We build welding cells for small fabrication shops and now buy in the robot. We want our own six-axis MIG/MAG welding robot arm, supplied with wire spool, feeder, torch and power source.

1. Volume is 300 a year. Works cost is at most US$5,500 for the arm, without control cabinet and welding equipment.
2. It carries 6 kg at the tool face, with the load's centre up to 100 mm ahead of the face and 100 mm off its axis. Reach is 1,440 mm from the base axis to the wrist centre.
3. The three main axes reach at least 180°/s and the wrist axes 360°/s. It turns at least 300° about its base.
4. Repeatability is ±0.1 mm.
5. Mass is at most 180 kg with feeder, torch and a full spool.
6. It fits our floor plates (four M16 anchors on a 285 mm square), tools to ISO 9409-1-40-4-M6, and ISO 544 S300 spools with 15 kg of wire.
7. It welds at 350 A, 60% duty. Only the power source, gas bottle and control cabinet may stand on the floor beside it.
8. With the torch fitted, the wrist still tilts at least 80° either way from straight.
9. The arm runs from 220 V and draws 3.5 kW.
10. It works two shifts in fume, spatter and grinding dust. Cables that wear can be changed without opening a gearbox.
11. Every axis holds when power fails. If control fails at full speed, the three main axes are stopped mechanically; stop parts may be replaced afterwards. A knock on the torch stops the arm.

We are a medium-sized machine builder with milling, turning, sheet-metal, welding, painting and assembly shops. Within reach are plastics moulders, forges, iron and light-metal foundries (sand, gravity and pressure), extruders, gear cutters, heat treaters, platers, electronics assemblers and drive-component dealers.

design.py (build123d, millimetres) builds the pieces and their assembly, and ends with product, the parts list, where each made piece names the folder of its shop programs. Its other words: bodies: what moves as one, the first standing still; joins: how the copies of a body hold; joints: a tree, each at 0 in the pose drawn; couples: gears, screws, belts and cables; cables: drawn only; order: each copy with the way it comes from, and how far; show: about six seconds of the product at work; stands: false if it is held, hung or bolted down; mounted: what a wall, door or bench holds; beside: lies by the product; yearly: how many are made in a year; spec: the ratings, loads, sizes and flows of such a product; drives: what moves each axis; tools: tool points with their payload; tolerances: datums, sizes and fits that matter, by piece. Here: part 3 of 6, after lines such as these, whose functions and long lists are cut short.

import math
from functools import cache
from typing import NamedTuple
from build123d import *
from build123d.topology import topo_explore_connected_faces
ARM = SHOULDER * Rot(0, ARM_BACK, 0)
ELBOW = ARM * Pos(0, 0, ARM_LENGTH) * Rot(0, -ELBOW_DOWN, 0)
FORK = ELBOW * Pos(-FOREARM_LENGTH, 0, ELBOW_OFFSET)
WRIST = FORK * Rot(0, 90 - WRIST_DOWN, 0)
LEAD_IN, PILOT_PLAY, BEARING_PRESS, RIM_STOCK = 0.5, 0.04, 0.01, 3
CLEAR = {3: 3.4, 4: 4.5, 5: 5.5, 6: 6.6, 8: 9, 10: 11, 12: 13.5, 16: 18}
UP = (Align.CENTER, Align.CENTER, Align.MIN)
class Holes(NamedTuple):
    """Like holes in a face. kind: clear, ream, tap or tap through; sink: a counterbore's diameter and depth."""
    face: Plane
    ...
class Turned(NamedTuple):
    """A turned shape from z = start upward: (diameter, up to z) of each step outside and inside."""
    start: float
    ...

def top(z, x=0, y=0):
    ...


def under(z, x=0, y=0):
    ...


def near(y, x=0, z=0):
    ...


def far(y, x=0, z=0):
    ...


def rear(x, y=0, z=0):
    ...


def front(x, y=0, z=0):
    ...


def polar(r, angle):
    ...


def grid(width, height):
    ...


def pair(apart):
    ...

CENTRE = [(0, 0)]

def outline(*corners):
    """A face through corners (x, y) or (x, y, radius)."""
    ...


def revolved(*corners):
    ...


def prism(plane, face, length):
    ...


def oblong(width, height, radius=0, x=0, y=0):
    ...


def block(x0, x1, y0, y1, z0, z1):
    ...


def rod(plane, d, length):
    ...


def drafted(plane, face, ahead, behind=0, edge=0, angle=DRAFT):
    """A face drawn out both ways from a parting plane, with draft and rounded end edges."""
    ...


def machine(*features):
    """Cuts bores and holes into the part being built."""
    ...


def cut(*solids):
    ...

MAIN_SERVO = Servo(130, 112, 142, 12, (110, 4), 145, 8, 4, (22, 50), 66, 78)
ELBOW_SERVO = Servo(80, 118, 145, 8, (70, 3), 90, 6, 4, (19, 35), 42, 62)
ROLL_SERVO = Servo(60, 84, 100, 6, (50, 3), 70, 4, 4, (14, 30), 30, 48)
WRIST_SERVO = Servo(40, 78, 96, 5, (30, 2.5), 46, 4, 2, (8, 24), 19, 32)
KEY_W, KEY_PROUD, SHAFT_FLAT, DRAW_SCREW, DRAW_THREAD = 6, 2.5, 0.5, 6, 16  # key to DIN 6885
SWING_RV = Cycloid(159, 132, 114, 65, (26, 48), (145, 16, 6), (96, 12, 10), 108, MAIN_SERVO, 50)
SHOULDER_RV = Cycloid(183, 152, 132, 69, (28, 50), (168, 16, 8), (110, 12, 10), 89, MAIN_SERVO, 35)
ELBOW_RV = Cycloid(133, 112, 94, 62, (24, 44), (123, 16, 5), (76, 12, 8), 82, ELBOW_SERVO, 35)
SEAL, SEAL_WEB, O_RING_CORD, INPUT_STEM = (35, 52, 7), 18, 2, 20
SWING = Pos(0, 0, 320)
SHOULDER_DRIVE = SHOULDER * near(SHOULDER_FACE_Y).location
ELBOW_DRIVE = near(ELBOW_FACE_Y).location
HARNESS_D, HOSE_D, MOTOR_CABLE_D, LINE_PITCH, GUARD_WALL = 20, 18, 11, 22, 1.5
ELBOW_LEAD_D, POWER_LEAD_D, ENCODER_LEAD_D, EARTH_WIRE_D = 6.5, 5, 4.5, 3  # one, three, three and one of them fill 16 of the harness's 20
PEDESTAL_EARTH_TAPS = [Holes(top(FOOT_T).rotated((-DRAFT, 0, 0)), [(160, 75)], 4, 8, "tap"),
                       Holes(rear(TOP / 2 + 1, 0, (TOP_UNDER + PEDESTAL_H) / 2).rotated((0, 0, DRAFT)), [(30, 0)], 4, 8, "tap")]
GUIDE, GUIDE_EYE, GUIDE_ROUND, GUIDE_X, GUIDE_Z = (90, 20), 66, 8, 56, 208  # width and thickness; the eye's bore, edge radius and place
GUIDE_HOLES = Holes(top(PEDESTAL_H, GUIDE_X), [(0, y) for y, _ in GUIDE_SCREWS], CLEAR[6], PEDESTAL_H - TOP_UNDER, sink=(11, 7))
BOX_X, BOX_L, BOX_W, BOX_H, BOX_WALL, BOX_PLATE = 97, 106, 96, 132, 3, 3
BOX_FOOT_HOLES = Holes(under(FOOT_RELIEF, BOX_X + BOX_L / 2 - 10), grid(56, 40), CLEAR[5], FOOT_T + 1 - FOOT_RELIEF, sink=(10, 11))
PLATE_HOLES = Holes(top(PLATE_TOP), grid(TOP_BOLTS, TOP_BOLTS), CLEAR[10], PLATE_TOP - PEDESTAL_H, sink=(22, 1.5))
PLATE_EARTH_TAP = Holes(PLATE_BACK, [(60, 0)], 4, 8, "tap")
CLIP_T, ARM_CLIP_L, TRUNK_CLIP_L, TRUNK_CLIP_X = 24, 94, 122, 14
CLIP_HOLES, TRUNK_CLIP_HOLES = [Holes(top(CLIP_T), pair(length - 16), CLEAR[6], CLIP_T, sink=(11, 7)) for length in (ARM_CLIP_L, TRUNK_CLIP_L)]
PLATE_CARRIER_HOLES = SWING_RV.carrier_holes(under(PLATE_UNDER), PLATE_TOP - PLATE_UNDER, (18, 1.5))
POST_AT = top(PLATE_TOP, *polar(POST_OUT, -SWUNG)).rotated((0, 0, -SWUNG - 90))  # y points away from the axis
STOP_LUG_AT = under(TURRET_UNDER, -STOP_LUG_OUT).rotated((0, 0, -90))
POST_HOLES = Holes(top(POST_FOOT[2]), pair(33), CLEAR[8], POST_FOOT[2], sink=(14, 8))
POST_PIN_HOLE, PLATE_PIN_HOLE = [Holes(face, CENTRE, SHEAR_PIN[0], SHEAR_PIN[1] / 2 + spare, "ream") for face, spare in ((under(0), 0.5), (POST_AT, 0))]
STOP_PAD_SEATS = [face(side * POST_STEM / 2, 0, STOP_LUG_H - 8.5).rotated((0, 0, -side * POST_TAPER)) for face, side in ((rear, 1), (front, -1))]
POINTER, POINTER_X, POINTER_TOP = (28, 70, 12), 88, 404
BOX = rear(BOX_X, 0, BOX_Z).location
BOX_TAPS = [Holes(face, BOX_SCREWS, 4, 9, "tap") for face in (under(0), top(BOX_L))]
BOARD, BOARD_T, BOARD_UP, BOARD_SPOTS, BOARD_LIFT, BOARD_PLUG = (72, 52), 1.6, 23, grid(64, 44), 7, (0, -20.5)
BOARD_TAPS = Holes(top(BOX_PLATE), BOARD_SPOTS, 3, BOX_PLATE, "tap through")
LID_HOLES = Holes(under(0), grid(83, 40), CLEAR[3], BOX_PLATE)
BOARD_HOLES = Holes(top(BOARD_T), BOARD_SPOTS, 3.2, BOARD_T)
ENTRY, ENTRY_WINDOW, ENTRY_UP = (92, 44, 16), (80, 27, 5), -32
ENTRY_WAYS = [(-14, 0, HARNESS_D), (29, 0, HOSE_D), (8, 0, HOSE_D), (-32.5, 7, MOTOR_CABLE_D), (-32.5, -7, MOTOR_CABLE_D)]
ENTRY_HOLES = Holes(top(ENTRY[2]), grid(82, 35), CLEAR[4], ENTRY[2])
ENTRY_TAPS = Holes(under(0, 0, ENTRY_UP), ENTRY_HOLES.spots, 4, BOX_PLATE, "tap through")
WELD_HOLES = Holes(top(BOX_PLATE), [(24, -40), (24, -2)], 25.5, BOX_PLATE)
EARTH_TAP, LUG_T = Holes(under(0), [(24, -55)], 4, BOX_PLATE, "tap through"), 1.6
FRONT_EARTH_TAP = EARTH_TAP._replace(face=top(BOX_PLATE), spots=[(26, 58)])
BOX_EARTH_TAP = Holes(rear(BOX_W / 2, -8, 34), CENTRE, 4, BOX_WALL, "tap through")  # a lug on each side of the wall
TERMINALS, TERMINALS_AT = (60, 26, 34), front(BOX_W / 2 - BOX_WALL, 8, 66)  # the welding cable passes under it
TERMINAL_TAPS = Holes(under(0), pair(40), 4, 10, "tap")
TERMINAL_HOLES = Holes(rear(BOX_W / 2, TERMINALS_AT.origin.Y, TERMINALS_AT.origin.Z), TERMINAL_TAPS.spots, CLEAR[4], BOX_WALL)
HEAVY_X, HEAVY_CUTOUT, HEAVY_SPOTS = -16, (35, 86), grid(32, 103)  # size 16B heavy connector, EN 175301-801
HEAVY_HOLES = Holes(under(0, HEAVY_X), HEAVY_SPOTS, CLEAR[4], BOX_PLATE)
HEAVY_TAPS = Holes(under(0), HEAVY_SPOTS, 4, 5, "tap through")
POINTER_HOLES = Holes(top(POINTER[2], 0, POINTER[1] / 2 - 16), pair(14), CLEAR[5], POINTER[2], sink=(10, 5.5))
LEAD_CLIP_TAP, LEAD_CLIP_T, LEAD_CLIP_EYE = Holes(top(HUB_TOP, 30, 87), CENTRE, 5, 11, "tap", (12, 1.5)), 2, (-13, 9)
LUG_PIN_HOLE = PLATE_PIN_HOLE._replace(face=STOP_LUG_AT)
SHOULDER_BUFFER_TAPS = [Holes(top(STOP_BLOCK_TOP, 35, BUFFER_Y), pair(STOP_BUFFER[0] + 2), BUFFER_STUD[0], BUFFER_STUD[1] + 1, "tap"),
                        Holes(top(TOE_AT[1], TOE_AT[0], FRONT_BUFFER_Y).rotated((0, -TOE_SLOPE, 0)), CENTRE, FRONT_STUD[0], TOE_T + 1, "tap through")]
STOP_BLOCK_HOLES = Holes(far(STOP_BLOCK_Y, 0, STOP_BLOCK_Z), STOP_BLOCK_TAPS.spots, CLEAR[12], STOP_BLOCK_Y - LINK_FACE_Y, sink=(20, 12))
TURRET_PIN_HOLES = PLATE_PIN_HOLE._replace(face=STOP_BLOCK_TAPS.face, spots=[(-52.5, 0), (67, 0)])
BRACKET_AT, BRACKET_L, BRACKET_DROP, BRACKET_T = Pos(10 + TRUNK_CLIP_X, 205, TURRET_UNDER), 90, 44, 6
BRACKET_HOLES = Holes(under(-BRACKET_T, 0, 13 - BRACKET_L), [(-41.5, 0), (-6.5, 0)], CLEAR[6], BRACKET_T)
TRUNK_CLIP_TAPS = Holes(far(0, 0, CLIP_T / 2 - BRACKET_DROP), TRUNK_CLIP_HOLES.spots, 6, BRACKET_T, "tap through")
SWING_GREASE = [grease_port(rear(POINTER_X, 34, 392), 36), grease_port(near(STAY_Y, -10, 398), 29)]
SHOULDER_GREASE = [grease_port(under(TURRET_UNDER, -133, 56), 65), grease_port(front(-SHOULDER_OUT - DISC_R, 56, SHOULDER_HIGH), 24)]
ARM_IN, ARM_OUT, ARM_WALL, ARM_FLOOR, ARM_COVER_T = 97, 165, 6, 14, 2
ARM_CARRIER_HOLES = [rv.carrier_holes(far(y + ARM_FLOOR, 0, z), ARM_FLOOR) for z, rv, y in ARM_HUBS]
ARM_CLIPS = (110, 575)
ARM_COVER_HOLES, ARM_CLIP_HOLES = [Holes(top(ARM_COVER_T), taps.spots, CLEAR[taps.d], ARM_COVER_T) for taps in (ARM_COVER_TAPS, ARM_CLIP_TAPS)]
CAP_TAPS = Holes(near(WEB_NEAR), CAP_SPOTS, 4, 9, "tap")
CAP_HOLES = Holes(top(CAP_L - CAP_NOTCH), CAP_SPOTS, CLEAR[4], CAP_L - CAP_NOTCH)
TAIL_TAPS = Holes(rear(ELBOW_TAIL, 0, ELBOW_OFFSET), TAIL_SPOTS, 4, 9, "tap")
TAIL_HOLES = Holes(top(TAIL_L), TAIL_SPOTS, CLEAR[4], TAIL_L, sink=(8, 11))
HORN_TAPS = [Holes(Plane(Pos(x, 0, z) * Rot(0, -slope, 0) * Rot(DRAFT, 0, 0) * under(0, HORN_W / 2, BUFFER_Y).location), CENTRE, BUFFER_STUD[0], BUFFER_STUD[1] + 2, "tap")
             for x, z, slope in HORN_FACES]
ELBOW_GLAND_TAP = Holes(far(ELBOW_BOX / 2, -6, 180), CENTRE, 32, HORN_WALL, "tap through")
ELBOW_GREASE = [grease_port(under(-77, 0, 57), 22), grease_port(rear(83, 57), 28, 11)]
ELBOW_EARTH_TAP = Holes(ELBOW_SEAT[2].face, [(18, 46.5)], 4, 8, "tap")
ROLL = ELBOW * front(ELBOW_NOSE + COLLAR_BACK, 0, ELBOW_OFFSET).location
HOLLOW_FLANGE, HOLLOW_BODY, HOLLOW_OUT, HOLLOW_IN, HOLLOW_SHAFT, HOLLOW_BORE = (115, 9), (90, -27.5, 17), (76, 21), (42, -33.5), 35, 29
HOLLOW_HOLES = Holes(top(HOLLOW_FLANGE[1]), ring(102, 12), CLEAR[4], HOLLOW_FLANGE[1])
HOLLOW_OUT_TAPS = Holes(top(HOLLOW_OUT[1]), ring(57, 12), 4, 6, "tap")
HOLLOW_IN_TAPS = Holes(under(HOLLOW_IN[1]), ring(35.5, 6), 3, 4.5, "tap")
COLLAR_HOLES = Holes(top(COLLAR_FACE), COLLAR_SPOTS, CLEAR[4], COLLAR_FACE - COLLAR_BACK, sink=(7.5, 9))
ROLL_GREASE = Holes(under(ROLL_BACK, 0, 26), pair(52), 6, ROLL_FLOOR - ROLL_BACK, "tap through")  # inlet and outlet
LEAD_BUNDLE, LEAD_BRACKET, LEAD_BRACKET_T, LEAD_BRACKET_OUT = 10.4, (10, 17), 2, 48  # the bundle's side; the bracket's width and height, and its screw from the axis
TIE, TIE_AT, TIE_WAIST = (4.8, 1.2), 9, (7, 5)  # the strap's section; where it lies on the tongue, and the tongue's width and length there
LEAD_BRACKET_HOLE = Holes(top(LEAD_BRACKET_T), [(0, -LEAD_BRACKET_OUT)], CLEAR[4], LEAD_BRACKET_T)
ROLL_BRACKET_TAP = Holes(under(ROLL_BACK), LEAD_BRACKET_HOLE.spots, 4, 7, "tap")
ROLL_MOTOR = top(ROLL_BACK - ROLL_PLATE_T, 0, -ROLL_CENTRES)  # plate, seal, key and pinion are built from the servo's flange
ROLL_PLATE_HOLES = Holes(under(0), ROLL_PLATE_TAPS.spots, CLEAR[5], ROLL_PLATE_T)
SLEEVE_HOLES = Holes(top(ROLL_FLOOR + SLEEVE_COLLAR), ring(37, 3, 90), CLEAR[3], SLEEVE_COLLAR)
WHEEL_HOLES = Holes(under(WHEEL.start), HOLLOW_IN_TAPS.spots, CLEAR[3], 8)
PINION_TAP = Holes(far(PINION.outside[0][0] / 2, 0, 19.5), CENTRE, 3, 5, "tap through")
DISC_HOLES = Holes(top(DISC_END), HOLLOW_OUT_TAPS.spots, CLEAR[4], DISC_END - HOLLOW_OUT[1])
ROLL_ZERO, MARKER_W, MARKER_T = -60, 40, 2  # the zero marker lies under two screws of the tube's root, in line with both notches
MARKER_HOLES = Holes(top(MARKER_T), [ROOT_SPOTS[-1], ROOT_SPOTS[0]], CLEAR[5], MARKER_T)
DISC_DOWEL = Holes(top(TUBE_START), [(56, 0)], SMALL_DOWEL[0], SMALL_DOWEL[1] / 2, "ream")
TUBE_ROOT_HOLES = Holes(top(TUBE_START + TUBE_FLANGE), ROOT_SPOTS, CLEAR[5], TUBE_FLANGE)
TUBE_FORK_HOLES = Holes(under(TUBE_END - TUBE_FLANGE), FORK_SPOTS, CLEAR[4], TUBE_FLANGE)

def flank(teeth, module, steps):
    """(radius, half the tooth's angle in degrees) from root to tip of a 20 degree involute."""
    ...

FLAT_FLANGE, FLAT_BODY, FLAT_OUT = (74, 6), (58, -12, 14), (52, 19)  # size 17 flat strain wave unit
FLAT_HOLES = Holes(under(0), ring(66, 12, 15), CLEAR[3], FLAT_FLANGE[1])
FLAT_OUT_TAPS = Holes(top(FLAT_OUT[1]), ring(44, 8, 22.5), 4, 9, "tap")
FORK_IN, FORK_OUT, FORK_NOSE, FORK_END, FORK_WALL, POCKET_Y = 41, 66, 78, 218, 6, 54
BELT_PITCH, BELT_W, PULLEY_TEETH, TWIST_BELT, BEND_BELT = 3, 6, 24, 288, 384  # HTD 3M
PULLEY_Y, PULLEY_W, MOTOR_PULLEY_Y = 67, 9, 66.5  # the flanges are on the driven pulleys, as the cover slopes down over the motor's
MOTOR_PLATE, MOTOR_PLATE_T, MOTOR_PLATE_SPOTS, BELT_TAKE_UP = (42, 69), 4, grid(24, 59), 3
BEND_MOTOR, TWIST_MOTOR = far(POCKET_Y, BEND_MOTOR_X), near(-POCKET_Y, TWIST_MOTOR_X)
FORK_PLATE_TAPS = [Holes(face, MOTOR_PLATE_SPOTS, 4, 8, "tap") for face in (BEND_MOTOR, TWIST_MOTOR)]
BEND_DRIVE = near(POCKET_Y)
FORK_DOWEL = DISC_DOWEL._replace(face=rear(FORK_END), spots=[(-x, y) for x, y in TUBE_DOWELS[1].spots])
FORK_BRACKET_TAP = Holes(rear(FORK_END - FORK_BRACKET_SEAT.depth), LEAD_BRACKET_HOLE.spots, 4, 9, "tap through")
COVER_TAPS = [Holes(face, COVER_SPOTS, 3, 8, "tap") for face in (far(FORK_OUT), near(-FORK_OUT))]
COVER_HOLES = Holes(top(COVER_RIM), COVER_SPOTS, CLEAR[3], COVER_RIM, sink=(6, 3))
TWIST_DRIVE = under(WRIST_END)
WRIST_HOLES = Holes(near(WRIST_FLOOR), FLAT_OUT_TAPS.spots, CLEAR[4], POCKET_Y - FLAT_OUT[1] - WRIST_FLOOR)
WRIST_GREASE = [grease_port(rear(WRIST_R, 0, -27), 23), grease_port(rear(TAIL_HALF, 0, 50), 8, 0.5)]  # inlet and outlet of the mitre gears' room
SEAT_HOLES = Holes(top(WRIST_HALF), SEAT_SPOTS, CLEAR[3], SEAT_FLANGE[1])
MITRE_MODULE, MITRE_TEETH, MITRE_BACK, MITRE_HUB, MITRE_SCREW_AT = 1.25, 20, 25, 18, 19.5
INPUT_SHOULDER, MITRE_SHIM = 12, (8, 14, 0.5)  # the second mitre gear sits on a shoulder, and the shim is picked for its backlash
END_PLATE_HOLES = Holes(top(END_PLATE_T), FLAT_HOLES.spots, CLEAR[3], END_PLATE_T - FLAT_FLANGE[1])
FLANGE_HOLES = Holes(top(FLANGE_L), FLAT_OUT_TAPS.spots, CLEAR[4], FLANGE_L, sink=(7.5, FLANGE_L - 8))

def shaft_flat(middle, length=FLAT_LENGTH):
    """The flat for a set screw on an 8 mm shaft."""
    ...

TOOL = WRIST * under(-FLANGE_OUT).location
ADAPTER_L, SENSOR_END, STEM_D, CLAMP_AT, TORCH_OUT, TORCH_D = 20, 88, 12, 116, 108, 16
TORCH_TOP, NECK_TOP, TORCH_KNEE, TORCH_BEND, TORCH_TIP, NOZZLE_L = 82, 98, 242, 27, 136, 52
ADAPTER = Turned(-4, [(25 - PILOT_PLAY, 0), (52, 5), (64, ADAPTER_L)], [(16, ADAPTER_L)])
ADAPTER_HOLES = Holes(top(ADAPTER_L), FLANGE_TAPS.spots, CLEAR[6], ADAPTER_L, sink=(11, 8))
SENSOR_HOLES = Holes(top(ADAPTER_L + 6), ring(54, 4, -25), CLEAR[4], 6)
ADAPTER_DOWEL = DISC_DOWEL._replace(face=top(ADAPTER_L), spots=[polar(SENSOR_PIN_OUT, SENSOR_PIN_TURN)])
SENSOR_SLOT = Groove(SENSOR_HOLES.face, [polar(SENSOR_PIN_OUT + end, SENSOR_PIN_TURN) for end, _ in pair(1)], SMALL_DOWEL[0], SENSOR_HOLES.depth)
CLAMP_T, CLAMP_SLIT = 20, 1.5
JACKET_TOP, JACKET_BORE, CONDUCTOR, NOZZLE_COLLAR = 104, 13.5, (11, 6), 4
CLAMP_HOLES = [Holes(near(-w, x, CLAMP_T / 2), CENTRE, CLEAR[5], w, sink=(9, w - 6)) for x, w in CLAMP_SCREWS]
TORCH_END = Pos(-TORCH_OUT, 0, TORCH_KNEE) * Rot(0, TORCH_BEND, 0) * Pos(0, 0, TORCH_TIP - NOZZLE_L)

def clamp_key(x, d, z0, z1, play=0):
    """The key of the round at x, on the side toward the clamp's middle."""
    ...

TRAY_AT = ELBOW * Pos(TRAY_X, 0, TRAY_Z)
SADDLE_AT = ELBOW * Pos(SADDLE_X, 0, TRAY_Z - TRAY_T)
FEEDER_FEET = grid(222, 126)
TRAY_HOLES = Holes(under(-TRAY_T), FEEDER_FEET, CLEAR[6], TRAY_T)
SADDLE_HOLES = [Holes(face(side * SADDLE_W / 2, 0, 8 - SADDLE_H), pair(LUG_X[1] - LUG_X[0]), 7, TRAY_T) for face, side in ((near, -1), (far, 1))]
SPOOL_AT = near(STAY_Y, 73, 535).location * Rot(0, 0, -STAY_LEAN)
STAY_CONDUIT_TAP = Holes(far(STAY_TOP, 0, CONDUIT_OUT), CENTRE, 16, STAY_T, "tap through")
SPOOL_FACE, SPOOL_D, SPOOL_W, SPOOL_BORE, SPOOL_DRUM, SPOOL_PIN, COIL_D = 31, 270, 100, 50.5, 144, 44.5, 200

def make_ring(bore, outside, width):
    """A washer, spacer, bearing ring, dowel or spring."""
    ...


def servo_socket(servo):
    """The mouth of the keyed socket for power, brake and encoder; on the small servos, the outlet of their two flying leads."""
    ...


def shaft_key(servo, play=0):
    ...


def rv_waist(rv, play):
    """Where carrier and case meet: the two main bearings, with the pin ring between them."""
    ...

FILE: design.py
def make_rv_case(rv):
    r, end, inner = (rv.pilot_d - PILOT_PLAY) / 2, rv.flange[1] + 12, rv.carrier_d / 2 + 0.1
    floor = rv.o_ring_bore() / 2
    with BuildPart() as case:
        add(revolved((inner, 5), *rv_waist(rv, 0.1), (inner, end), (r - 1, end), (r, end - 1), (r, end - 3.6), (floor, end - 3.6), (floor, end - 6.4), (r, end - 6.4),
                     (r, rv.flange[1]), (rv.flange_d / 2, rv.flange[1], 0.5), (rv.flange_d / 2, rv.flange[0], 0.5), (r, rv.flange[0]), (r, 5)))
        machine(rv.case_holes())
    return case.part


def make_rv_carrier(rv):
    r, hub = (rv.carrier_d - PILOT_PLAY) / 2, min(rv.motor_face - rv.servo.shaft[1] - 7, rv.length - 2)
    with BuildPart() as carrier:
        add(revolved((0, 0), (r - LEAD_IN, 0), (r, LEAD_IN), *rv_waist(rv, -PILOT_PLAY / 2), (r, rv.length), (SEAL[0] / 2 + 1, rv.length), (SEAL[0] / 2 + 1, hub),
                     (INPUT_STEM / 2 + 0.5, hub), (INPUT_STEM / 2 + 0.5, 5), (0, 5)))
        machine(rv.carrier_taps())
    return carrier.part


def make_rv_input_gear(rv):
    """In the motor's frame; its teeth are the reducer's own and are not drawn."""
    d, length = rv.servo.shaft
    with BuildPart() as gear:
        add(Turned(6, [(SEAL[0], length + 5), (INPUT_STEM, rv.draw_seat())], [(d + 0.02, length), (CLEAR[DRAW_SCREW], rv.draw_seat())]).solid())
        cut(shaft_key(rv.servo, 0.1))
    return gear.part


def make_roll_reducer_housing():
    with BuildPart() as housing:
        add(Turned(HOLLOW_BODY[1], [(HOLLOW_BODY[0] - PILOT_PLAY, 0), HOLLOW_FLANGE, (HOLLOW_BODY[0], HOLLOW_BODY[2])],
                   [(HOLLOW_SHAFT + 0.2, -17), (62, -6), (HOLLOW_SHAFT + 0.2, 2), (HOLLOW_OUT[0] + 4.2, 13), (HOLLOW_OUT[0] + 0.2, HOLLOW_BODY[2])]).solid())
        machine(HOLLOW_HOLES)
    return housing.part


def make_roll_reducer_output():
    with BuildPart() as output:
        add(Turned(2.1, [(HOLLOW_OUT[0] + 4, 12.9), (HOLLOW_OUT[0] - PILOT_PLAY, HOLLOW_OUT[1])], [(HOLLOW_SHAFT + 0.9, HOLLOW_OUT[1])]).solid())
        machine(HOLLOW_OUT_TAPS)
    return output.part


def make_roll_wave_generator():
    with BuildPart() as shaft:
        add(Turned(HOLLOW_IN[1], [(HOLLOW_IN[0] - PILOT_PLAY, -27.8), (HOLLOW_SHAFT, -16.9), (60, -6.1), (HOLLOW_SHAFT, 20)], [(HOLLOW_BORE, 20)]).solid())
        machine(HOLLOW_IN_TAPS)
    return shaft.part


@cache
def make_flat_reducer_housing():
    d, back, nose = FLAT_BODY
    with BuildPart() as housing:
        add(Turned(back, [(d - PILOT_PLAY, 0), FLAT_FLANGE, (d - PILOT_PLAY, nose)], [(INPUT_SHOULDER + 0.1, -7), (43, 2), (FLAT_OUT[0] + 2.2, 10), (FLAT_OUT[0] + 0.2, nose)]).solid())
        machine(FLAT_HOLES)
    return housing.part


@cache
def make_flat_reducer_output():
    with BuildPart() as output:
        add(Turned(2.1, [(FLAT_OUT[0] + 2, 9.9), (FLAT_OUT[0] - PILOT_PLAY, FLAT_OUT[1])], [(0, FLAT_OUT[1])]).solid())
        machine(FLAT_OUT_TAPS)
    return output.part


def make_wave_generator(length, shoulder_at, flat_at):
    with BuildPart() as generator:
        add(Turned(-length, [(8, -shoulder_at), (INPUT_SHOULDER, -6.9), (41, 2)], [(0, 2)]).solid())
        cut(shaft_flat(-flat_at))
    return generator.part


PULLEY_R, BELT_LAND, BELT_BACK, BELT_TOOTH = PULLEY_TEETH * BELT_PITCH / (2 * math.pi), 0.38, 0.8, 1.15
PULLEY_TAP = Holes(rear(PULLEY_R - 2, 0, PULLEY_W / 2), CENTRE, 3, PULLEY_R - 5.5, "tap through")
MITRE_TAP = Holes(rear(MITRE_HUB / 2, 0, MITRE_SCREW_AT), CENTRE, 3, MITRE_HUB / 2 - 3.5, "tap through")


def make_pulley(flanged):
    with BuildPart() as pulley:
        with BuildSketch():
            Circle(PULLEY_R - BELT_LAND)
            with PolarLocations(PULLEY_R - BELT_LAND, PULLEY_TEETH):
                SlotOverall(2.6, 2, mode=Mode.SUBTRACT)
        extrude(amount=PULLEY_W)
        if flanged:
            with Locations((0, 0, 0), (0, 0, PULLEY_W - 1)):
                Cylinder(13, 1, align=UP)
        Hole(4.01)
        cut(rod(rear(0, 0, PULLEY_W / 2), 3, 13))
    return pulley.part


def make_belt(centres):
    land = PULLEY_R - BELT_LAND
    with BuildPart() as belt:
        with BuildSketch():
            with Locations((centres / 2, 0)):
                SlotCenterToCenter(centres, 2 * (PULLEY_R + BELT_BACK))
                SlotCenterToCenter(centres, 2 * land, mode=Mode.SUBTRACT)
                with GridLocations(BELT_PITCH, 2 * land - 0.6, round(centres / BELT_PITCH) - 6, 2):  # teeth on the free runs only
                    Circle(BELT_TOOTH - 0.3)
        extrude(amount=BELT_W / 2, both=True)
    return belt.part


def make_mitre_gear():
    """The cone's apex is the origin, and the hub points to +z."""
    cone, spur = MITRE_MODULE * MITRE_TEETH / math.sqrt(2), MITRE_TEETH * math.sqrt(2)
    side = [(math.tan(math.pi / 4 + math.atan(r / cone - 1)), a * math.sqrt(2) - 0.15) for r, a in flank(spur, MITRE_MODULE, 3)]
    teeth = [polar(r, 360 * k / MITRE_TEETH + way * a) for k in range(MITRE_TEETH) for way in (-1, 1) for r, a in side[::-way]]
    with BuildPart() as gear:
        add(Solid.make_loft([Wire.make_polygon([(x * z, y * z, z) for x, y in teeth]) for z in (7, 15)], True))
        add(revolved((0, 10), (8, 10), (10.2, 7.8), (14, 11), (11, 14), (0, 14)), mode=Mode.INTERSECT)
        add([rod(top(13), MITRE_HUB, MITRE_BACK - 14), rod(under(MITRE_BACK), 10.5, 1)])
        Hole(4.01, 2 * MITRE_BACK)
        machine(MITRE_TAP)
    return gear.part


def make_heavy_connector():
    with BuildPart() as connector:
        extrude(oblong(43, 113, 4), HEAVY_TAPS.depth)
        extrude(oblong(40, 92, 5), 27)
        extrude(oblong(HEAVY_CUTOUT[0] - 1, HEAVY_CUTOUT[1] - 2, 3), -20)
        extrude(top(17) * oblong(34, 86, 3), 10, mode=Mode.SUBTRACT)
        hook = outline((22, 8, 3), (44, 8, 8), (56, 28, 8), (44, 40, 6), (20, 40, 1), (20, 34, 1), (38, 33, 3), (42, 26, 3), (22, 18, 3))
        for latch in (Location(), Rot(0, 0, 180)):  # the two locking levers
            add([latch * prism(rear(x), hook, 2) for x in (-22, 20)] + [latch * rod(rear(-21, 47, 31), 7, 42)])
            add(latch * prism(rear(-13.5), outline((46, 32), (54, 42), (64, 42), (64, 39), (55.5, 39), (48.5, 30)), 27))  # thumb tab
        machine(HEAVY_TAPS)
    return connector.part


def make_terminal_block():
    with BuildPart() as terminals:
        Box(*TERMINALS, align=UP)
        with Locations((10, 0, 14)):  # the gap between control and gas
            Box(3, *TERMINALS[1:], align=UP, mode=Mode.SUBTRACT)
        machine(TERMINAL_TAPS)
    return terminals.part


def make_cable_entry():
    with BuildPart() as entry:
        with BuildSketch():
            RectangleRounded(*ENTRY[:2], 4)
            for x, y, d in ENTRY_WAYS:
                with Locations((x, y)):
                    Circle(d / 2, mode=Mode.SUBTRACT)
        extrude(amount=ENTRY[2])
        machine(ENTRY_HOLES)
    return entry.part


def make_harness_clip(length, ways, holes):
    """Its two halves are drawn as one"""
    with BuildPart() as clip:
        extrude(oblong(length, CLIP_T, 4), CLIP_T)
        with BuildSketch(near(0, 0, CLIP_T / 2)):
            for x, d in ways:
                with Locations((x, 0)):
                    Circle(d / 2)
        extrude(amount=CLIP_T, both=True, mode=Mode.SUBTRACT)
        machine(holes)
    return clip.part

def make_lead_clip():
    y, z = LEAD_CLIP_EYE
    with BuildPart() as clip:
        Cylinder(5.5, LEAD_CLIP_T, align=UP)
        add([block(-5, 5, y, 0, 1.5, LEAD_CLIP_T), block(-5, 5, y, y / 2, 1.5, z), rod(rear(-5, y, z), MOTOR_CABLE_D + 3, 10)])
        cut(rod(rear(-5, y, z), MOTOR_CABLE_D, 10), rod(top(0), CLEAR[5], LEAD_CLIP_T))
    return clip.part


def make_cable_tie():
    """Drawn tight round the leads and a bracket's tongue."""
    half, r = LEAD_BUNDLE / 2, POWER_LEAD_D / 2
    side = [(half, half, r), (half, -half + 1, r), (TIE_WAIST[0] / 2, -half - LEAD_BRACKET_T)]
    eye = outline(*side, *[(-x, *rest) for x, *rest in side[::-1]])
    with BuildPart() as tie:
        with BuildSketch(top(TIE_AT)):
            add(eye)
            offset(amount=TIE[1])
            with Locations((0, -half - LEAD_BRACKET_T - 2.5)):  # the head
                Rectangle(6, 5)
            add(eye, mode=Mode.SUBTRACT)
        extrude(amount=TIE[0])
    return tie.part


LEAD_PLUG, ENCODER_PLUG = (14, 10, 34), (13, 7, 26)  # the plug's width and height, and the pair's length


def make_lead_plug(size):
    """Plug and socket, latched together."""
    width, height, length = size
    with BuildPart() as plug:
        extrude(oblong(width, height, 1), length)
        extrude(oblong(width + 2, height + 2, 1), 0.7 * length)
        add(block(-2, 2, 0, height / 2 + 2.5, length / 2, length - 2))
    return plug.part


PLUG_L, PLUG_RISE, PLUG_REACH = 18, 62, 62


def make_straight_plug():
    with BuildPart() as plug:
        add(Turned(-7, [(38, 3), (26, PLUG_L)], [(34, 0), (0, PLUG_L)]).solid())
    return plug.part


def make_angle_plug():
    with BuildPart() as plug:
        with BuildLine():
            FilletPolyline((0, 0, 0), (0, 0, PLUG_RISE), (0, 22 - PLUG_REACH, PLUG_RISE), radius=22)
        with BuildSketch():
            Circle(11)
        sweep()
        add([make_straight_plug(), rod(far(-PLUG_REACH, 0, PLUG_RISE), 25, 22)])
    return plug.part


def make_collision_sensor():
    with BuildPart() as sensor:
        add(Turned(ADAPTER_L - 4, [(ADAPTER.inside[0][0] - PILOT_PLAY, ADAPTER_L), (64, ADAPTER_L + 6), (STEM_D + 1, 95), (19, 108), (STEM_D + 3, CLAMP_AT),
                                   (STEM_D - 0.02, CLAMP_AT + CLAMP_T + 5)], [(0, CLAMP_AT + CLAMP_T + 5)]).solid())
        extrude(top(ADAPTER_L + 6) * oblong(40, 36, 4), SENSOR_END - ADAPTER_L - 6)
        extrude(top(ADAPTER_L + 14) * oblong(14, 22, 2, -21, -4), 44)  # switch housing
        add(clamp_key(0, STEM_D, CLAMP_AT + 2, CLAMP_AT + CLAMP_T - 2, 0.02))
        machine(SENSOR_HOLES, SENSOR_SLOT)
    return sensor.part


def neck_tube(outside, bore, start, short=0):
    """One layer of the bent neck, from z = start to this far short of the nozzle."""
    with BuildPart() as tube:
        with BuildLine():
            FilletPolyline((-TORCH_OUT, 0, start), (-TORCH_OUT, 0, TORCH_KNEE), (TORCH_END * Pos(0, 0, -short)).position, radius=60)
        with BuildSketch(top(start, -TORCH_OUT)):
            Circle(outside / 2)
            Circle(bore / 2, mode=Mode.SUBTRACT)
        sweep()
    return tube.part


def make_torch_neck():
    """The jacket, which the clamp grips; it carries no current."""
    with BuildPart() as neck:
        add(clamp_key(-TORCH_OUT, TORCH_D, CLAMP_AT + 2, CLAMP_AT + CLAMP_T - 2, 0.02))
        cut(rod(top(CLAMP_AT, -TORCH_OUT), JACKET_BORE + 1, CLAMP_T))
        add(neck_tube(TORCH_D - 0.02, JACKET_BORE, JACKET_TOP, NOZZLE_COLLAR))
    return neck.part


def make_neck_insulator():
    """It lines the jacket, and its collar carries the nozzle."""
    with BuildPart() as insulator:
        add([neck_tube(JACKET_BORE, CONDUCTOR[0], NECK_TOP, NOZZLE_COLLAR), TORCH_END * Pos(0, 0, -NOZZLE_COLLAR) * make_ring(CONDUCTOR[0], TORCH_D, NOZZLE_COLLAR)])
    return insulator.part


def make_neck_conductor():
    return neck_tube(*CONDUCTOR, TORCH_TOP + 6)


def make_torch_coupling():
    with BuildPart() as coupling:
        add(Turned(TORCH_TOP, [(22, CLAMP_AT - 6), (29, CLAMP_AT)], [(TORCH_D, CLAMP_AT)]).solid())
    return coupling.part


def make_coupling_contact():
    with BuildPart() as contact:
        add(Turned(TORCH_TOP, [(TORCH_D, NECK_TOP)], [(CONDUCTOR[1], TORCH_TOP + 5), (CONDUCTOR[0], NECK_TOP)]).solid())
    return contact.part


def make_gas_nozzle():
    with BuildPart() as nozzle:
        add(revolved((6, 0), (TORCH_D / 2, 0), (TORCH_D / 2, NOZZLE_L - 12), (6.5, NOZZLE_L), (5, NOZZLE_L), (6, NOZZLE_L - 12)))
    return nozzle.part


def make_contact_tip():
    with BuildPart() as tip:
        add(revolved((2, -8), (3, -8), (3, 0), (4, 0), (4, 22), (3, 22), (3, NOZZLE_L - 8), (1.8, NOZZLE_L - 2), (0.6, NOZZLE_L - 2), (0.6, 18), (2, 16)))
        cut(rod(rear(-5, 0, 10), 2, 10))  # gas ports
    return tip.part


def make_wire_spool():
    r, drum = SPOOL_D / 2, SPOOL_DRUM / 2
    with BuildPart() as spool:
        add(revolved((drum, 0), (r, 0, 1), (r, 6, 1), (drum + 12, 6), (drum + 12, SPOOL_W - 6), (r, SPOOL_W - 6, 1), (r, SPOOL_W, 1), (drum + 16, SPOOL_W),
                     (drum + 16, SPOOL_W - 2), (drum + 13, SPOOL_W - 2), (drum + 13, SPOOL_W), (drum, SPOOL_W)))
        with BuildSketch():
            Circle(SPOOL_BORE / 2 + 4)
            with PolarLocations((drum + SPOOL_BORE / 2 + 3) / 2, 8):
                Rectangle(drum - SPOOL_BORE / 2, 3)
            with Locations((SPOOL_PIN, 0)):
                Circle(7)
                Circle(3.3, mode=Mode.SUBTRACT)
            Circle(SPOOL_BORE / 2, mode=Mode.SUBTRACT)
        extrude(amount=SPOOL_W)
        with BuildSketch(top(SPOOL_W)):
            with PolarLocations((r + drum + 16) / 2, 20):
                Rectangle(r - drum - 14, 1.6)
        extrude(amount=-1.5, mode=Mode.SUBTRACT)
    return spool.part


# The feeder: origin under the middle of its floor, the wire toward -x.
FEEDER, FEEDER_BEVEL, FEEDER_T, FEEDER_SEAM, FEEDER_FOOT = (250, 160, 192), (32, 27), 1.5, -3, 15
FEEDER_AT = TRAY_AT * Pos(0, 0, FEEDER_FOOT)
WIRE_Y, WIRE_Z, FEED_ROLL_D, DRIVE_PLATE_Y = -8, 66, 40, 6
FEED_ROLL = near(DRIVE_PLATE_Y, 0, WIRE_Z - FEED_ROLL_D / 2 - 0.6).location
FEEDER_TAPS = Holes(under(-FEEDER_FOOT), FEEDER_FEET, 6, 12, "tap")
FEEDER_PORTS = front(-FEEDER[0] / 2, WIRE_Y, WIRE_Z), rear(FEEDER[0] / 2, WIRE_Y, WIRE_Z), *[far(FEEDER[1] / 2, x, 50) for x in (70, 20)]
TORCH_SOCKET, WIRE_INLET, *FEEDER_SOCKETS = [FEEDER_AT * port.location for port in FEEDER_PORTS]
LATCH_AT, LATCH_BODY = near(-FEEDER[1] / 2, 0, 44), (20, 36, 2)
ARM_PIVOT = top(-5, -26, 44)
HINGES_APART = 136
HINGE_RIVETS = Holes(top(FEEDER[2], 0, FEEDER_SEAM - 11), pair(HINGES_APART - 20) + pair(HINGES_APART + 20), 4, FEEDER_T)
FEEDER_RIVETS = [(x * (FEEDER[0] / 2 - 8), y) for x in (-1, 1) for y in (50, 8, -13, -38)]


@cache
def feeder_halves():
    """The case with floor and socket lobes, and the lid."""
    length, width, height = FEEDER
    w = width / 2
    with BuildPart() as shell:
        extrude(rear(0) * outline((-w, 0), (w, 0), (w, height - 22), (w - 20, height), (FEEDER_BEVEL[0] - w, height), (-w, height - FEEDER_BEVEL[1])), length / 2, both=True)
        offset(amount=-FEEDER_T, mode=Mode.SUBTRACT)
    halves = []
    for gap in (0, 0.6):
        halves.append(block(-length, length, FEEDER_SEAM - gap, width, -1, 2 * height).fuse(block(-length, length, -width, width, -1, FEEDER_T), rod(rear(-length, FEEDER_SEAM - 2, 80), 100 + 2 * gap, 2 * length)))
    return shell.part & halves[0], shell.part - halves[1]


def feeder_rivets(on_lid):
    return [Pos(x, y, FEEDER[2]) * make_dome(7) for x, y in FEEDER_RIVETS if (y < FEEDER_SEAM) == on_lid]


def make_feeder_case():
    with BuildPart() as case:
        add([feeder_halves()[0], *feeder_rivets(False)])
        add(block(-FEEDER[0] / 2, FEEDER[0] / 2, DRIVE_PLATE_Y, DRIVE_PLATE_Y + FEEDER_T, 0, FEEDER[2]))
        with Locations(*[(x, FEEDER_SEAM, FEEDER[2]) for x, _ in pair(HINGES_APART)]):  # the lid's hinges
            add([prism(top(0), oblong(36, 36, 4), 4), rod(rear(-18, 0, 5), 9, 36), *[Pos(x, y, 4) * make_dome(6) for x, y in grid(20, 22)]])
        with Locations(*HINGE_RIVETS.seats()):
            add([rod(under(0), HINGE_RIVETS.d, FEEDER_T), rod(under(-FEEDER_T), 8, 2)])
        with Locations(*[(x, y, -FEEDER_FOOT) for x, y in FEEDER_FEET]):  # insulating feet
            Cone(11, 13, FEEDER_FOOT, align=UP)
        for port, steps in zip(FEEDER_PORTS, ([(50, 14), (38, 34), (27, 98)], [(18, 22)])):  # torch socket and wire inlet, with their guide tubes
            add(port.location * Turned(-100, [(6, -20), (12, 0), *steps], [(0, steps[-1][1])]).solid())
        add([port.location * make_welder_socket() for port in FEEDER_PORTS[2:]])  # for current, and for control with gas
        add(rod(front(-FEEDER[0] / 2, 22, 16), 11, 8))  # gas test button
        add([front(-FEEDER[0] / 2, y, z).location * make_dome(8) for y, z in ((FEEDER_SEAM, 123), (8, 17))])  # screws of the socket's lobe
        add(prism(front(FEEDER[0] / 2 - FEEDER_T, 52, 135), oblong(30, 22), 40))  # gas valve
        cut(rod(rear(-FEEDER[0], WIRE_Y, WIRE_Z), 2, 2 * FEEDER[0]), FEED_ROLL * rod(top(-5), 12, 10), FEED_ROLL * rod(ARM_PIVOT, 8, 10))
        machine(FEEDER_TAPS)
    return case.part


def make_feeder_lid():
    with BuildPart() as lid:
        add([feeder_halves()[1], *feeder_rivets(True)])
        extrude(near(-FEEDER[1] / 2, 0, 114) * oblong(152, 24, 2), -0.7, mode=Mode.SUBTRACT)  # sunk name field
        extrude(LATCH_AT * oblong(*LATCH_BODY), -FEEDER_T, mode=Mode.SUBTRACT)
        with BuildSketch(front(-FEEDER[0] / 2, -56, 24)), GridLocations(10, 8, 4, 4):  # vents
            Circle(2.5)
        extrude(amount=-FEEDER_T, mode=Mode.SUBTRACT)
        machine(HINGE_RIVETS)
    return lid.part


def make_feeder_latch():
    with BuildPart() as latch:
        extrude(oblong(25, 42, 2), 3)
        extrude(oblong(*LATCH_BODY), -9)
        extrude(top(0.6) * oblong(14, 20, 2, 0, -3), 3, mode=Mode.SUBTRACT)
    return latch.part


@cache
def make_dome(d):
    """A rivet's or screw's head, or a lamp's lens."""
    with BuildPart() as dome:
        add(revolved((0, 0), (d / 2, 0), (d / 2, 0.35 * d, 0.3 * d), (0, 0.35 * d)))
    return dome.part


def make_feed_motor():
    """The gear motor, and the idler roll on its arm with the spring knob that sets its pressure."""
    with BuildPart() as motor:
        add([block(-32, 32, -30, 50, -62, -FEEDER_T), rod(rear(32, 22, -33), 60, 84), rod(ARM_PIVOT, 8, 10)])
        add([block(-45, 50, 36, 52, 0, 7), rod(top(7, 0, FEED_ROLL_D + 1.2), FEED_ROLL_D, 13), block(34, 50, 36, 52, 7, 24), rod(far(52, 42, 14), 22, 46)])
        cut(Turned(-50, [(16.2, -39.8), (10.1, 0)], [(0, 0)]).solid())
    return motor.part


def make_feed_roll():
    with BuildPart() as roll:
        add(Turned(-49.9, [(16, -39.9), (10, 8), (FEED_ROLL_D, 20), (18, 28)], [(0, 28)]).solid())
    return roll.part


# The power source: origin on the floor under the middle of its front.
WELDER_AT, WELDER, WELDER_LIFT, WELDER_T, WELDER_BAND = Pos(941, 0, 0), (642, 270, 433), 30, 2, 38
WELDER_TOP, PANEL_X, LOUVRE_Z, LOUVRE_STEP, LOUVRES = WELDER_LIFT + WELDER[2], 22, 128, 35, 6
SOCKET_PANEL, WELDER_PLUG_END = front(34, 0, 80), 44
MAINS_INLET, GAS_INLET = rear(WELDER[0], 85, 340), rear(WELDER[0], 30, 340)
MAINS_PLUG, WORK_COUPLING = (60, 150), (36, 85)
MAINS_PLUG_AT, WORK_COUPLING_AT = far(290, 1700, MAINS_PLUG[0] / 2), front(270, 240, WORK_COUPLING[0] / 2)
WELDER_SOCKETS, WELDER_FEET = (86, 0, -86), [(x, y) for x in (112, 542) for y in (-106, 106)]


def make_welder_case():
    length, width, _ = WELDER
    inner = width / 2 - 6
    with BuildPart() as case:
        extrude(near(0) * outline((34, WELDER_LIFT), (length, WELDER_LIFT), (length, WELDER_TOP - WELDER_T), (0, WELDER_TOP - WELDER_T), (0, 140, 200)), width / 2, both=True)
        cut(block(-1, 42, -inner, inner, WELDER_LIFT + 4, WELDER_TOP), block(42, length - WELDER_T, WELDER_T - width / 2, width / 2 - WELDER_T, WELDER_LIFT + 4, WELDER_TOP))
        for k in range(LOUVRES):
            extrude(near(0, 2, LOUVRE_Z + k * LOUVRE_STEP) * outline((0, 0), (0, 14, 2), (26, 28), (26, 12)), inner, both=True)
        add([rod(MAINS_INLET, 30, 20), rod(GAS_INLET, 10, 25)])
    return case.part


def make_welder_lid():
    length, width, _ = WELDER
    w = width / 2 + WELDER_T
    with BuildPart() as lid:
        extrude(rear(2) * outline((w, -WELDER_BAND), (w, 0, 6), (-w, 0, 6), (-w, -WELDER_BAND), (-width / 2, -WELDER_BAND), (-width / 2, -WELDER_T), (width / 2, -WELDER_T), (width / 2, -WELDER_BAND)), length - 2)
    return lid.part


def make_welder_handle():
    with BuildPart() as handle:
        add(drafted(rear(0), outline((88, 0), (66, 62, 24), (-66, 62, 24), (-88, 0), (-64, 0), (-50, 46, 12), (50, 46, 12), (64, 0)), 13, 13, edge=4))
        add([block(-13, 13, y - 12, y + 12, 0, 4) for y in (-76, 76)])
    return handle.part


def make_welder_panel(height):
    with BuildPart() as panel:
        extrude(oblong(WELDER[1] - 12, height), -3)
    return panel.part


def make_welder_display():
    with BuildPart() as display:
        extrude(oblong(88, 48, 2), 4)
        with BuildSketch(top(3)), GridLocations(18, 1, 4, 1):
            Rectangle(13, 28)
        extrude(amount=1, mode=Mode.SUBTRACT)
    return display.part


def make_welder_knob():
    with BuildPart() as knob:
        with BuildSketch():
            Circle(13)
            with PolarLocations(14, 10):
                Circle(2.4, mode=Mode.SUBTRACT)
        extrude(amount=19)
        Cylinder(16, 4, align=UP)
    return knob.part


def make_welder_socket():
    with BuildPart() as socket:
        add(Turned(0, [(42, 6), (32, 16)], [(0, 3), (20, 16)]).solid())
    return socket.part


def make_welder_control_socket():
    with BuildPart() as socket:
        extrude(oblong(38, 38, 3), 3)
        add([Turned(0, [(26, 16)], [(0, 3), (20, 16)]).solid(), *[Pos(x, y, 3) * make_dome(6) for x, y in grid(29, 29)]])
    return socket.part


def make_welder_plug():
    with BuildPart() as plug:
        add(Turned(3, [(20, 16), (30, 24), (24, WELDER_PLUG_END)], [(0, WELDER_PLUG_END)]).solid())
    return plug.part


def make_welder_lamp():
    with BuildPart() as lamp:
        Cone(7.5, 6.5, 2.5, align=UP)  # bezel
        add(Pos(0, 0, 2.5) * make_dome(9))
    return lamp.part


def make_welder_grille():
    with BuildPart() as grille:
        Box(112, 270, 4, align=UP)
        with BuildSketch(top(1)), GridLocations(1, 7.5, 1, 35):
            Rectangle(104, 3.5)
        extrude(amount=3, mode=Mode.SUBTRACT)
    return grille.part


def make_welder_foot():
    with BuildPart() as foot:
        Box(52, 40, WELDER_LIFT, align=UP)
        cut(block(-22, 22, -21, 21, 4, WELDER_LIFT - 3))
    return foot.part


def make_welder_transformer():
    with BuildPart() as transformer:
        Box(40, 150, 120, align=UP)
        add(rod(top(22), 96, 76))
    return transformer.part


def make_welder_inverter():
    """Finned heat sink with rectifier, transistor module and link capacitors."""
    with BuildPart() as inverter:
        Box(260, 110, 250, align=UP)
        with BuildSketch(rear(-130, 0, 120)), GridLocations(14, 1, 7, 1):
            Rectangle(10, 220)
        extrude(amount=260, mode=Mode.SUBTRACT)
        add([rod(top(250, x), 50, 90) for x in (45, 100)] + [block(-120, -10, -32, 32, 250, 280)])
    return inverter.part


def make_welder_fan():
    with BuildPart() as fan:
        with BuildSketch():
            RectangleRounded(200, 200, 12)
            Circle(95, mode=Mode.SUBTRACT)
            Circle(35)
            with PolarLocations(64, 7):
                Rectangle(68, 8)
        extrude(amount=60)
    return fan.part


# ================================================================ where the pieces sit
def on(*frames):
    """The product of locations and planes."""
    return math.prod((f.location if isinstance(f, Plane) else f for f in frames), start=Location())


def set_screw_at(z):
    return rear(4 - SHAFT_FLAT + 5, 0, z)


ELBOW_UNIT, BEND_UNIT, TWIST_UNIT, CROSS = on(ELBOW, ELBOW_DRIVE), on(FORK, BEND_DRIVE), on(WRIST, TWIST_DRIVE), on(WRIST, near(0))
MAIN_DRIVES = [(SWING, SWING_RV), (SHOULDER_DRIVE, SHOULDER_RV), (ELBOW_UNIT, ELBOW_RV)]
SWING_MOTOR, SHOULDER_MOTOR, ELBOW_MOTOR = [on(place, rv.motor(), Rot(0, 0, turn)) for (place, rv), turn in zip(MAIN_DRIVES, (90, 0, 0))]
MAIN_MOTORS = [SWING_MOTOR, SHOULDER_MOTOR]
SWING_PLUG, SHOULDER_PLUG = [on(motor, servo_socket(MAIN_SERVO)) for motor in MAIN_MOTORS]
PLATE_PLACES = [on(FORK, BEND_MOTOR), on(FORK, TWIST_MOTOR)]
PINION_AT = on(ROLL, ROLL_MOTOR)
PULLEYS = [on(place, top(MOTOR_PULLEY_Y - POCKET_Y)) for place in PLATE_PLACES] + [on(FORK, far(PULLEY_Y)), on(CROSS, top(PULLEY_Y))]
MITRE_TURN = Rot(0, 0, 180 / MITRE_TEETH)
MITRES = [CROSS, on(WRIST, under(0), MITRE_TURN)]
FLANGE_AT, CLAMP_PLACE = on(TWIST_UNIT, top(FLAT_OUT[1])), on(TOOL, top(CLAMP_AT))
BOX_FRONT, BOX_REAR = on(BOX, top(-BOX_PLATE)), on(BOX, top(BOX_L))
LID_AT = on(BOX_FRONT, top(-BOX_PLATE, 0, BOARD_UP))
BOARD_AT, HEAVY_AT = on(LID_AT, BOARD_TAPS.face, top(BOARD_LIFT)), on(BOX_REAR, top(BOX_PLATE, HEAVY_X))
GLANDS, ELBOW_GLAND, TERMINAL_PLACE = WELD_HOLES.seats(BOX_REAR), ELBOW_GLAND_TAP.seats(ELBOW)[0], on(BOX, TERMINALS_AT)
ENTRY_AT, GUIDE_PLACE, TRUNK_CLIP_AT = on(BOX_FRONT, ENTRY_TAPS.face), on(rear(GUIDE_X, 0, GUIDE_Z)), on(BRACKET_AT, TRUNK_CLIP_TAPS.face)
LEAD_CLIP_AT, MARKER_AT = LEAD_CLIP_TAP.seats()[0], on(ROLL, TUBE_ROOT_HOLES.face, Rot(0, 0, ROLL_ZERO))
ARM_CLIPS_AT = [on(ARM, far(ARM_OUT + ARM_COVER_T, 0, z)) for z in ARM_CLIPS]
LEAD_PLUGS, ENCODER_PLUGS = [[on(ELBOW, near(10, x, z)) for z in (198, 164, 181)] for x in (34, 56)]  # J4 to J6, behind the elbow cover
LEAD_BRACKETS = [on(ROLL, ROLL_BRACKET_TAP.face), on(FORK, FORK_BRACKET_TAP.face)]
SHEAR_PINS = [seat for holes in (PLATE_PIN_HOLE, LUG_PIN_HOLE, TURRET_PIN_HOLES) for seat in holes.seats(lift=-holes.depth)]
SMALL_DOWELS = [hole.seats(link, -hole.depth)[0] for hole, link in ((DISC_DOWEL, ROLL), (FORK_DOWEL, FORK), (ADAPTER_DOWEL, TOOL))]
STOP_BUFFERS, FRONT_BUFFER_AT = SHOULDER_BUFFER_TAPS[0].seats() + [tap.seats(ELBOW)[0] for tap in HORN_TAPS], SHOULDER_BUFFER_TAPS[1].seats()[0]
STOP_PADS = [on(STOP_LUG_AT, seat) for seat in STOP_PAD_SEATS]
POINTER_AT, ARM_COVER_AT = on(rear(POINTER_X, 0, POINTER_TOP - POINTER[1] / 2)), on(ARM, far(ARM_OUT))
CAP_AT, TAIL_AT = on(ELBOW, CAP_TAPS.face), on(ELBOW, TAIL_TAPS.face)
FORK_COVERS = [on(FORK, taps.face) for taps in COVER_TAPS]
SEALING_RING = (6.2, 10, 1)
PLUG_SEATS = [tap.seats(link)[0] for link, ports in ((Location(), SWING_GREASE + SHOULDER_GREASE), (ELBOW, ELBOW_GREASE), (WRIST, WRIST_GREASE)) for tap, _ in ports] + ROLL_GREASE.seats(ROLL)
DRAW_SEATS = [on(motor, top(rv.draw_seat())) for motor, (_, rv) in zip((*MAIN_MOTORS, ELBOW_MOTOR), MAIN_DRIVES)]
ON_RING, WIRE_GUIDE = top(SEALING_RING[2]), on(SPOOL_AT, STAY_CONDUIT_TAP.face)
EARTH_SEATS = [tap.seats(place)[0] for place, taps in ((BOX_REAR, [EARTH_TAP]), (ELBOW, [ELBOW_EARTH_TAP]), (BOX_FRONT, [FRONT_EARTH_TAP]),
                                                       (Location(), [*PEDESTAL_EARTH_TAPS, PLATE_EARTH_TAP]), (BOX, [BOX_EARTH_TAP])) for tap in taps]  # all are masked from the coat
REAR_EARTH, ELBOW_EARTH, FRONT_EARTH, FOOT_EARTH, SLAB_EARTH, PLATE_EARTH, BOX_EARTH = EARTH_SEATS
INNER_EARTH = on(BOX_EARTH, under(-BOX_WALL))
EARTH_NUTS = [on(REAR_EARTH, under(-BOX_PLATE)), on(FRONT_EARTH, under(-BOX_PLATE)), on(INNER_EARTH, top(LUG_T))]
WELDER_PLUGS = [on(WELDER_AT, SOCKET_PANEL, top(0, x)) for x in WELDER_SOCKETS]
CAP, BUTTON, GRUB = "ISO4762", "ISO7380", "ISO4026"
SCREWS = {  # standard, thread, length, seats
    "Top plate screw": (CAP, 10, 45, PLATE_HOLES.seats(lift=2)),
    "Post screw": (CAP, 8, 20, POST_HOLES.seats(on(POST_AT))),
    "Lug screw": (CAP, 8, 20, POST_HOLES.seats(on(STOP_LUG_AT))),
    "Trunk clip screw": (CAP, 6, 25, TRUNK_CLIP_HOLES.seats(TRUNK_CLIP_AT)),
    "Guide screw": (CAP, 6, 35, GUIDE_HOLES.seats()),
    "Bracket screw": (CAP, 6, 16, BRACKET_HOLES.seats(BRACKET_AT)),
    "Entry screw": (CAP, 4, 20, ENTRY_HOLES.seats(ENTRY_AT)),
    "Battery lid screw": (CAP, 3, 6, LID_HOLES.seats(LID_AT)),
    "Box foot screw": (CAP, 5, 20, BOX_FOOT_HOLES.seats()),
    "Box front screw": (BUTTON, 4, 10, BOX_TAPS[0].seats(BOX, BOX_PLATE)),
    "Box rear screw": (BUTTON, 4, 10, BOX_TAPS[1].seats(BOX, BOX_PLATE)),
    "Connector screw": (BUTTON, 4, 8, HEAVY_HOLES.seats(BOX_REAR)),
    "Earth screw": (CAP, 4, 8, [on(seat, top(LUG_T)) for seat in EARTH_SEATS[:-1]]),
    "Box earth screw": (CAP, 4, 10, [on(BOX_EARTH, top(LUG_T))]),
    "Terminal screw": (BUTTON, 4, 10, TERMINAL_HOLES.seats(BOX)),
    "Board screw": (CAP, 3, 12, BOARD_HOLES.seats(BOARD_AT)),
    "Swing carrier screw": (CAP, 10, 40, PLATE_CARRIER_HOLES.seats()),
    "Swing case screw": (CAP, 6, 35, SWING_RV.case_holes().seats(SWING)),
    "Swing motor screw": (CAP, 8, 22, MAIN_SERVO.holes().seats(SWING_MOTOR)),
    "Swing draw screw": (CAP, DRAW_SCREW, SWING_RV.draw_length, [on(DRAW_SEATS[0], ON_RING)]),
    "Shoulder carrier screw": (CAP, 10, 30, ARM_CARRIER_HOLES[0].seats(ARM)),
    "Shoulder case screw": (CAP, 8, 35, SHOULDER_RV.case_holes().seats(SHOULDER_DRIVE)),
    "Shoulder motor screw": (CAP, 8, 22, MAIN_SERVO.holes().seats(SHOULDER_MOTOR)),
    "Shoulder draw screw": (CAP, DRAW_SCREW, SHOULDER_RV.draw_length, [on(DRAW_SEATS[1], ON_RING)]),
    "Grease plug": (CAP, 6, 8, [on(seat, ON_RING) for seat in PLUG_SEATS]),
    "Shoulder stop screw": (CAP, 12, 70, STOP_BLOCK_HOLES.seats()),
    "Pointer screw": (CAP, 5, 16, POINTER_HOLES.seats(POINTER_AT)),
    "Lead clip screw": (CAP, 5, 10, LEAD_CLIP_TAP.seats(lift=LEAD_CLIP_T)),
    "Arm cover screw": (BUTTON, 4, 8, ARM_COVER_HOLES.seats(ARM_COVER_AT)),
    "Arm clip screw": (CAP, 6, 25, [seat for clip in ARM_CLIPS_AT for seat in CLIP_HOLES.seats(clip)]),
    "Elbow carrier screw": (CAP, 8, 30, ARM_CARRIER_HOLES[1].seats(ARM)),
    "Elbow case screw": (CAP, 5, 30, ELBOW_RV.case_holes().seats(ELBOW_UNIT)),

    "Elbow motor screw": (CAP, 6, 18, ELBOW_SERVO.holes().seats(ELBOW_MOTOR)),
    "Elbow draw screw": (CAP, DRAW_SCREW, ELBOW_RV.draw_length, [on(DRAW_SEATS[2], ON_RING)]),
    "Elbow cap screw": (CAP, 4, 70, CAP_HOLES.seats(CAP_AT)),
    "Elbow cover screw": (CAP, 4, 20, TAIL_HOLES.seats(TAIL_AT)),
    "Collar screw": (CAP, 4, 20, COLLAR_HOLES.seats(ROLL)),
    "Roll reducer screw": (CAP, 4, 20, HOLLOW_HOLES.seats(ROLL)),
    "Roll plate screw": (CAP, 5, 16, ROLL_PLATE_HOLES.seats(PINION_AT)),
    "Lead bracket screw": (BUTTON, 4, 8, [LEAD_BRACKET_HOLE.seats(place)[0] for place in LEAD_BRACKETS]),
    "Sleeve screw": (BUTTON, 3, 8, SLEEVE_HOLES.seats(ROLL)),
    "Roll motor screw": (CAP, 4, 12, ROLL_SERVO.holes().seats(PINION_AT)),
    "Roll wheel screw": (CAP, 3, 12, WHEEL_HOLES.seats(ROLL)),
    "Roll disc screw": (CAP, 4, 16, DISC_HOLES.seats(ROLL)),
    "Tube root screw": (CAP, 5, 20, TUBE_ROOT_HOLES.seats(ROLL * Rot(0, 0, ROLL_ZERO))[1:-1] + MARKER_HOLES.seats(MARKER_AT)),
    "Fork screw": (CAP, 4, 16, TUBE_FORK_HOLES.seats(ROLL)),
    "Bend reducer screw": (CAP, 3, 12, FLAT_HOLES.seats(BEND_UNIT)),
    "Bend motor screw": (CAP, 4, 10, WRIST_SERVO.holes().seats(PLATE_PLACES[0])),
    "Twist motor screw": (CAP, 4, 10, WRIST_SERVO.holes().seats(PLATE_PLACES[1])),
    "Bend plate screw": (CAP, 4, 10, FORK_PLATE_TAPS[0].seats(FORK, MOTOR_PLATE_T)),
    "Twist plate screw": (CAP, 4, 10, FORK_PLATE_TAPS[1].seats(FORK, MOTOR_PLATE_T)),
    "Far cover screw": (CAP, 3, 10, COVER_HOLES.seats(FORK_COVERS[0])),
    "Near cover screw": (CAP, 3, 10, COVER_HOLES.seats(FORK_COVERS[1])),
    "Wrist screw": (CAP, 4, 16, WRIST_HOLES.seats(WRIST)),
    "Seat screw": (CAP, 3, 10, SEAT_HOLES.seats(CROSS)),
    "End plate screw": (CAP, 3, 20, END_PLATE_HOLES.seats(TWIST_UNIT)),
    "Set screw": (GRUB, 3, 5, [on(p, set_screw_at(PULLEY_W / 2)) for p in PULLEYS] + [on(p, set_screw_at(MITRE_SCREW_AT)) for p in MITRES] + PINION_TAP.seats(PINION_AT)),
    "Flange screw": (CAP, 4, 16, FLANGE_HOLES.seats(FLANGE_AT)),
    "Adapter screw": (CAP, 6, 20, ADAPTER_HOLES.seats(TOOL)),
    "Sensor screw": (CAP, 4, 12, SENSOR_HOLES.seats(TOOL)),
    "Stem clamp screw": (CAP, 5, 16, CLAMP_HOLES[0].seats(CLAMP_PLACE)),
    "Torch clamp screw": (CAP, 5, 16, CLAMP_HOLES[1].seats(CLAMP_PLACE)),
    "Near saddle screw": (CAP, 6, 12, SADDLE_HOLES[0].seats(SADDLE_AT)),
    "Far saddle screw": (CAP, 6, 12, SADDLE_HOLES[1].seats(SADDLE_AT)),
    "Feeder screw": (CAP, 6, 12, TRAY_HOLES.seats(TRAY_AT)),
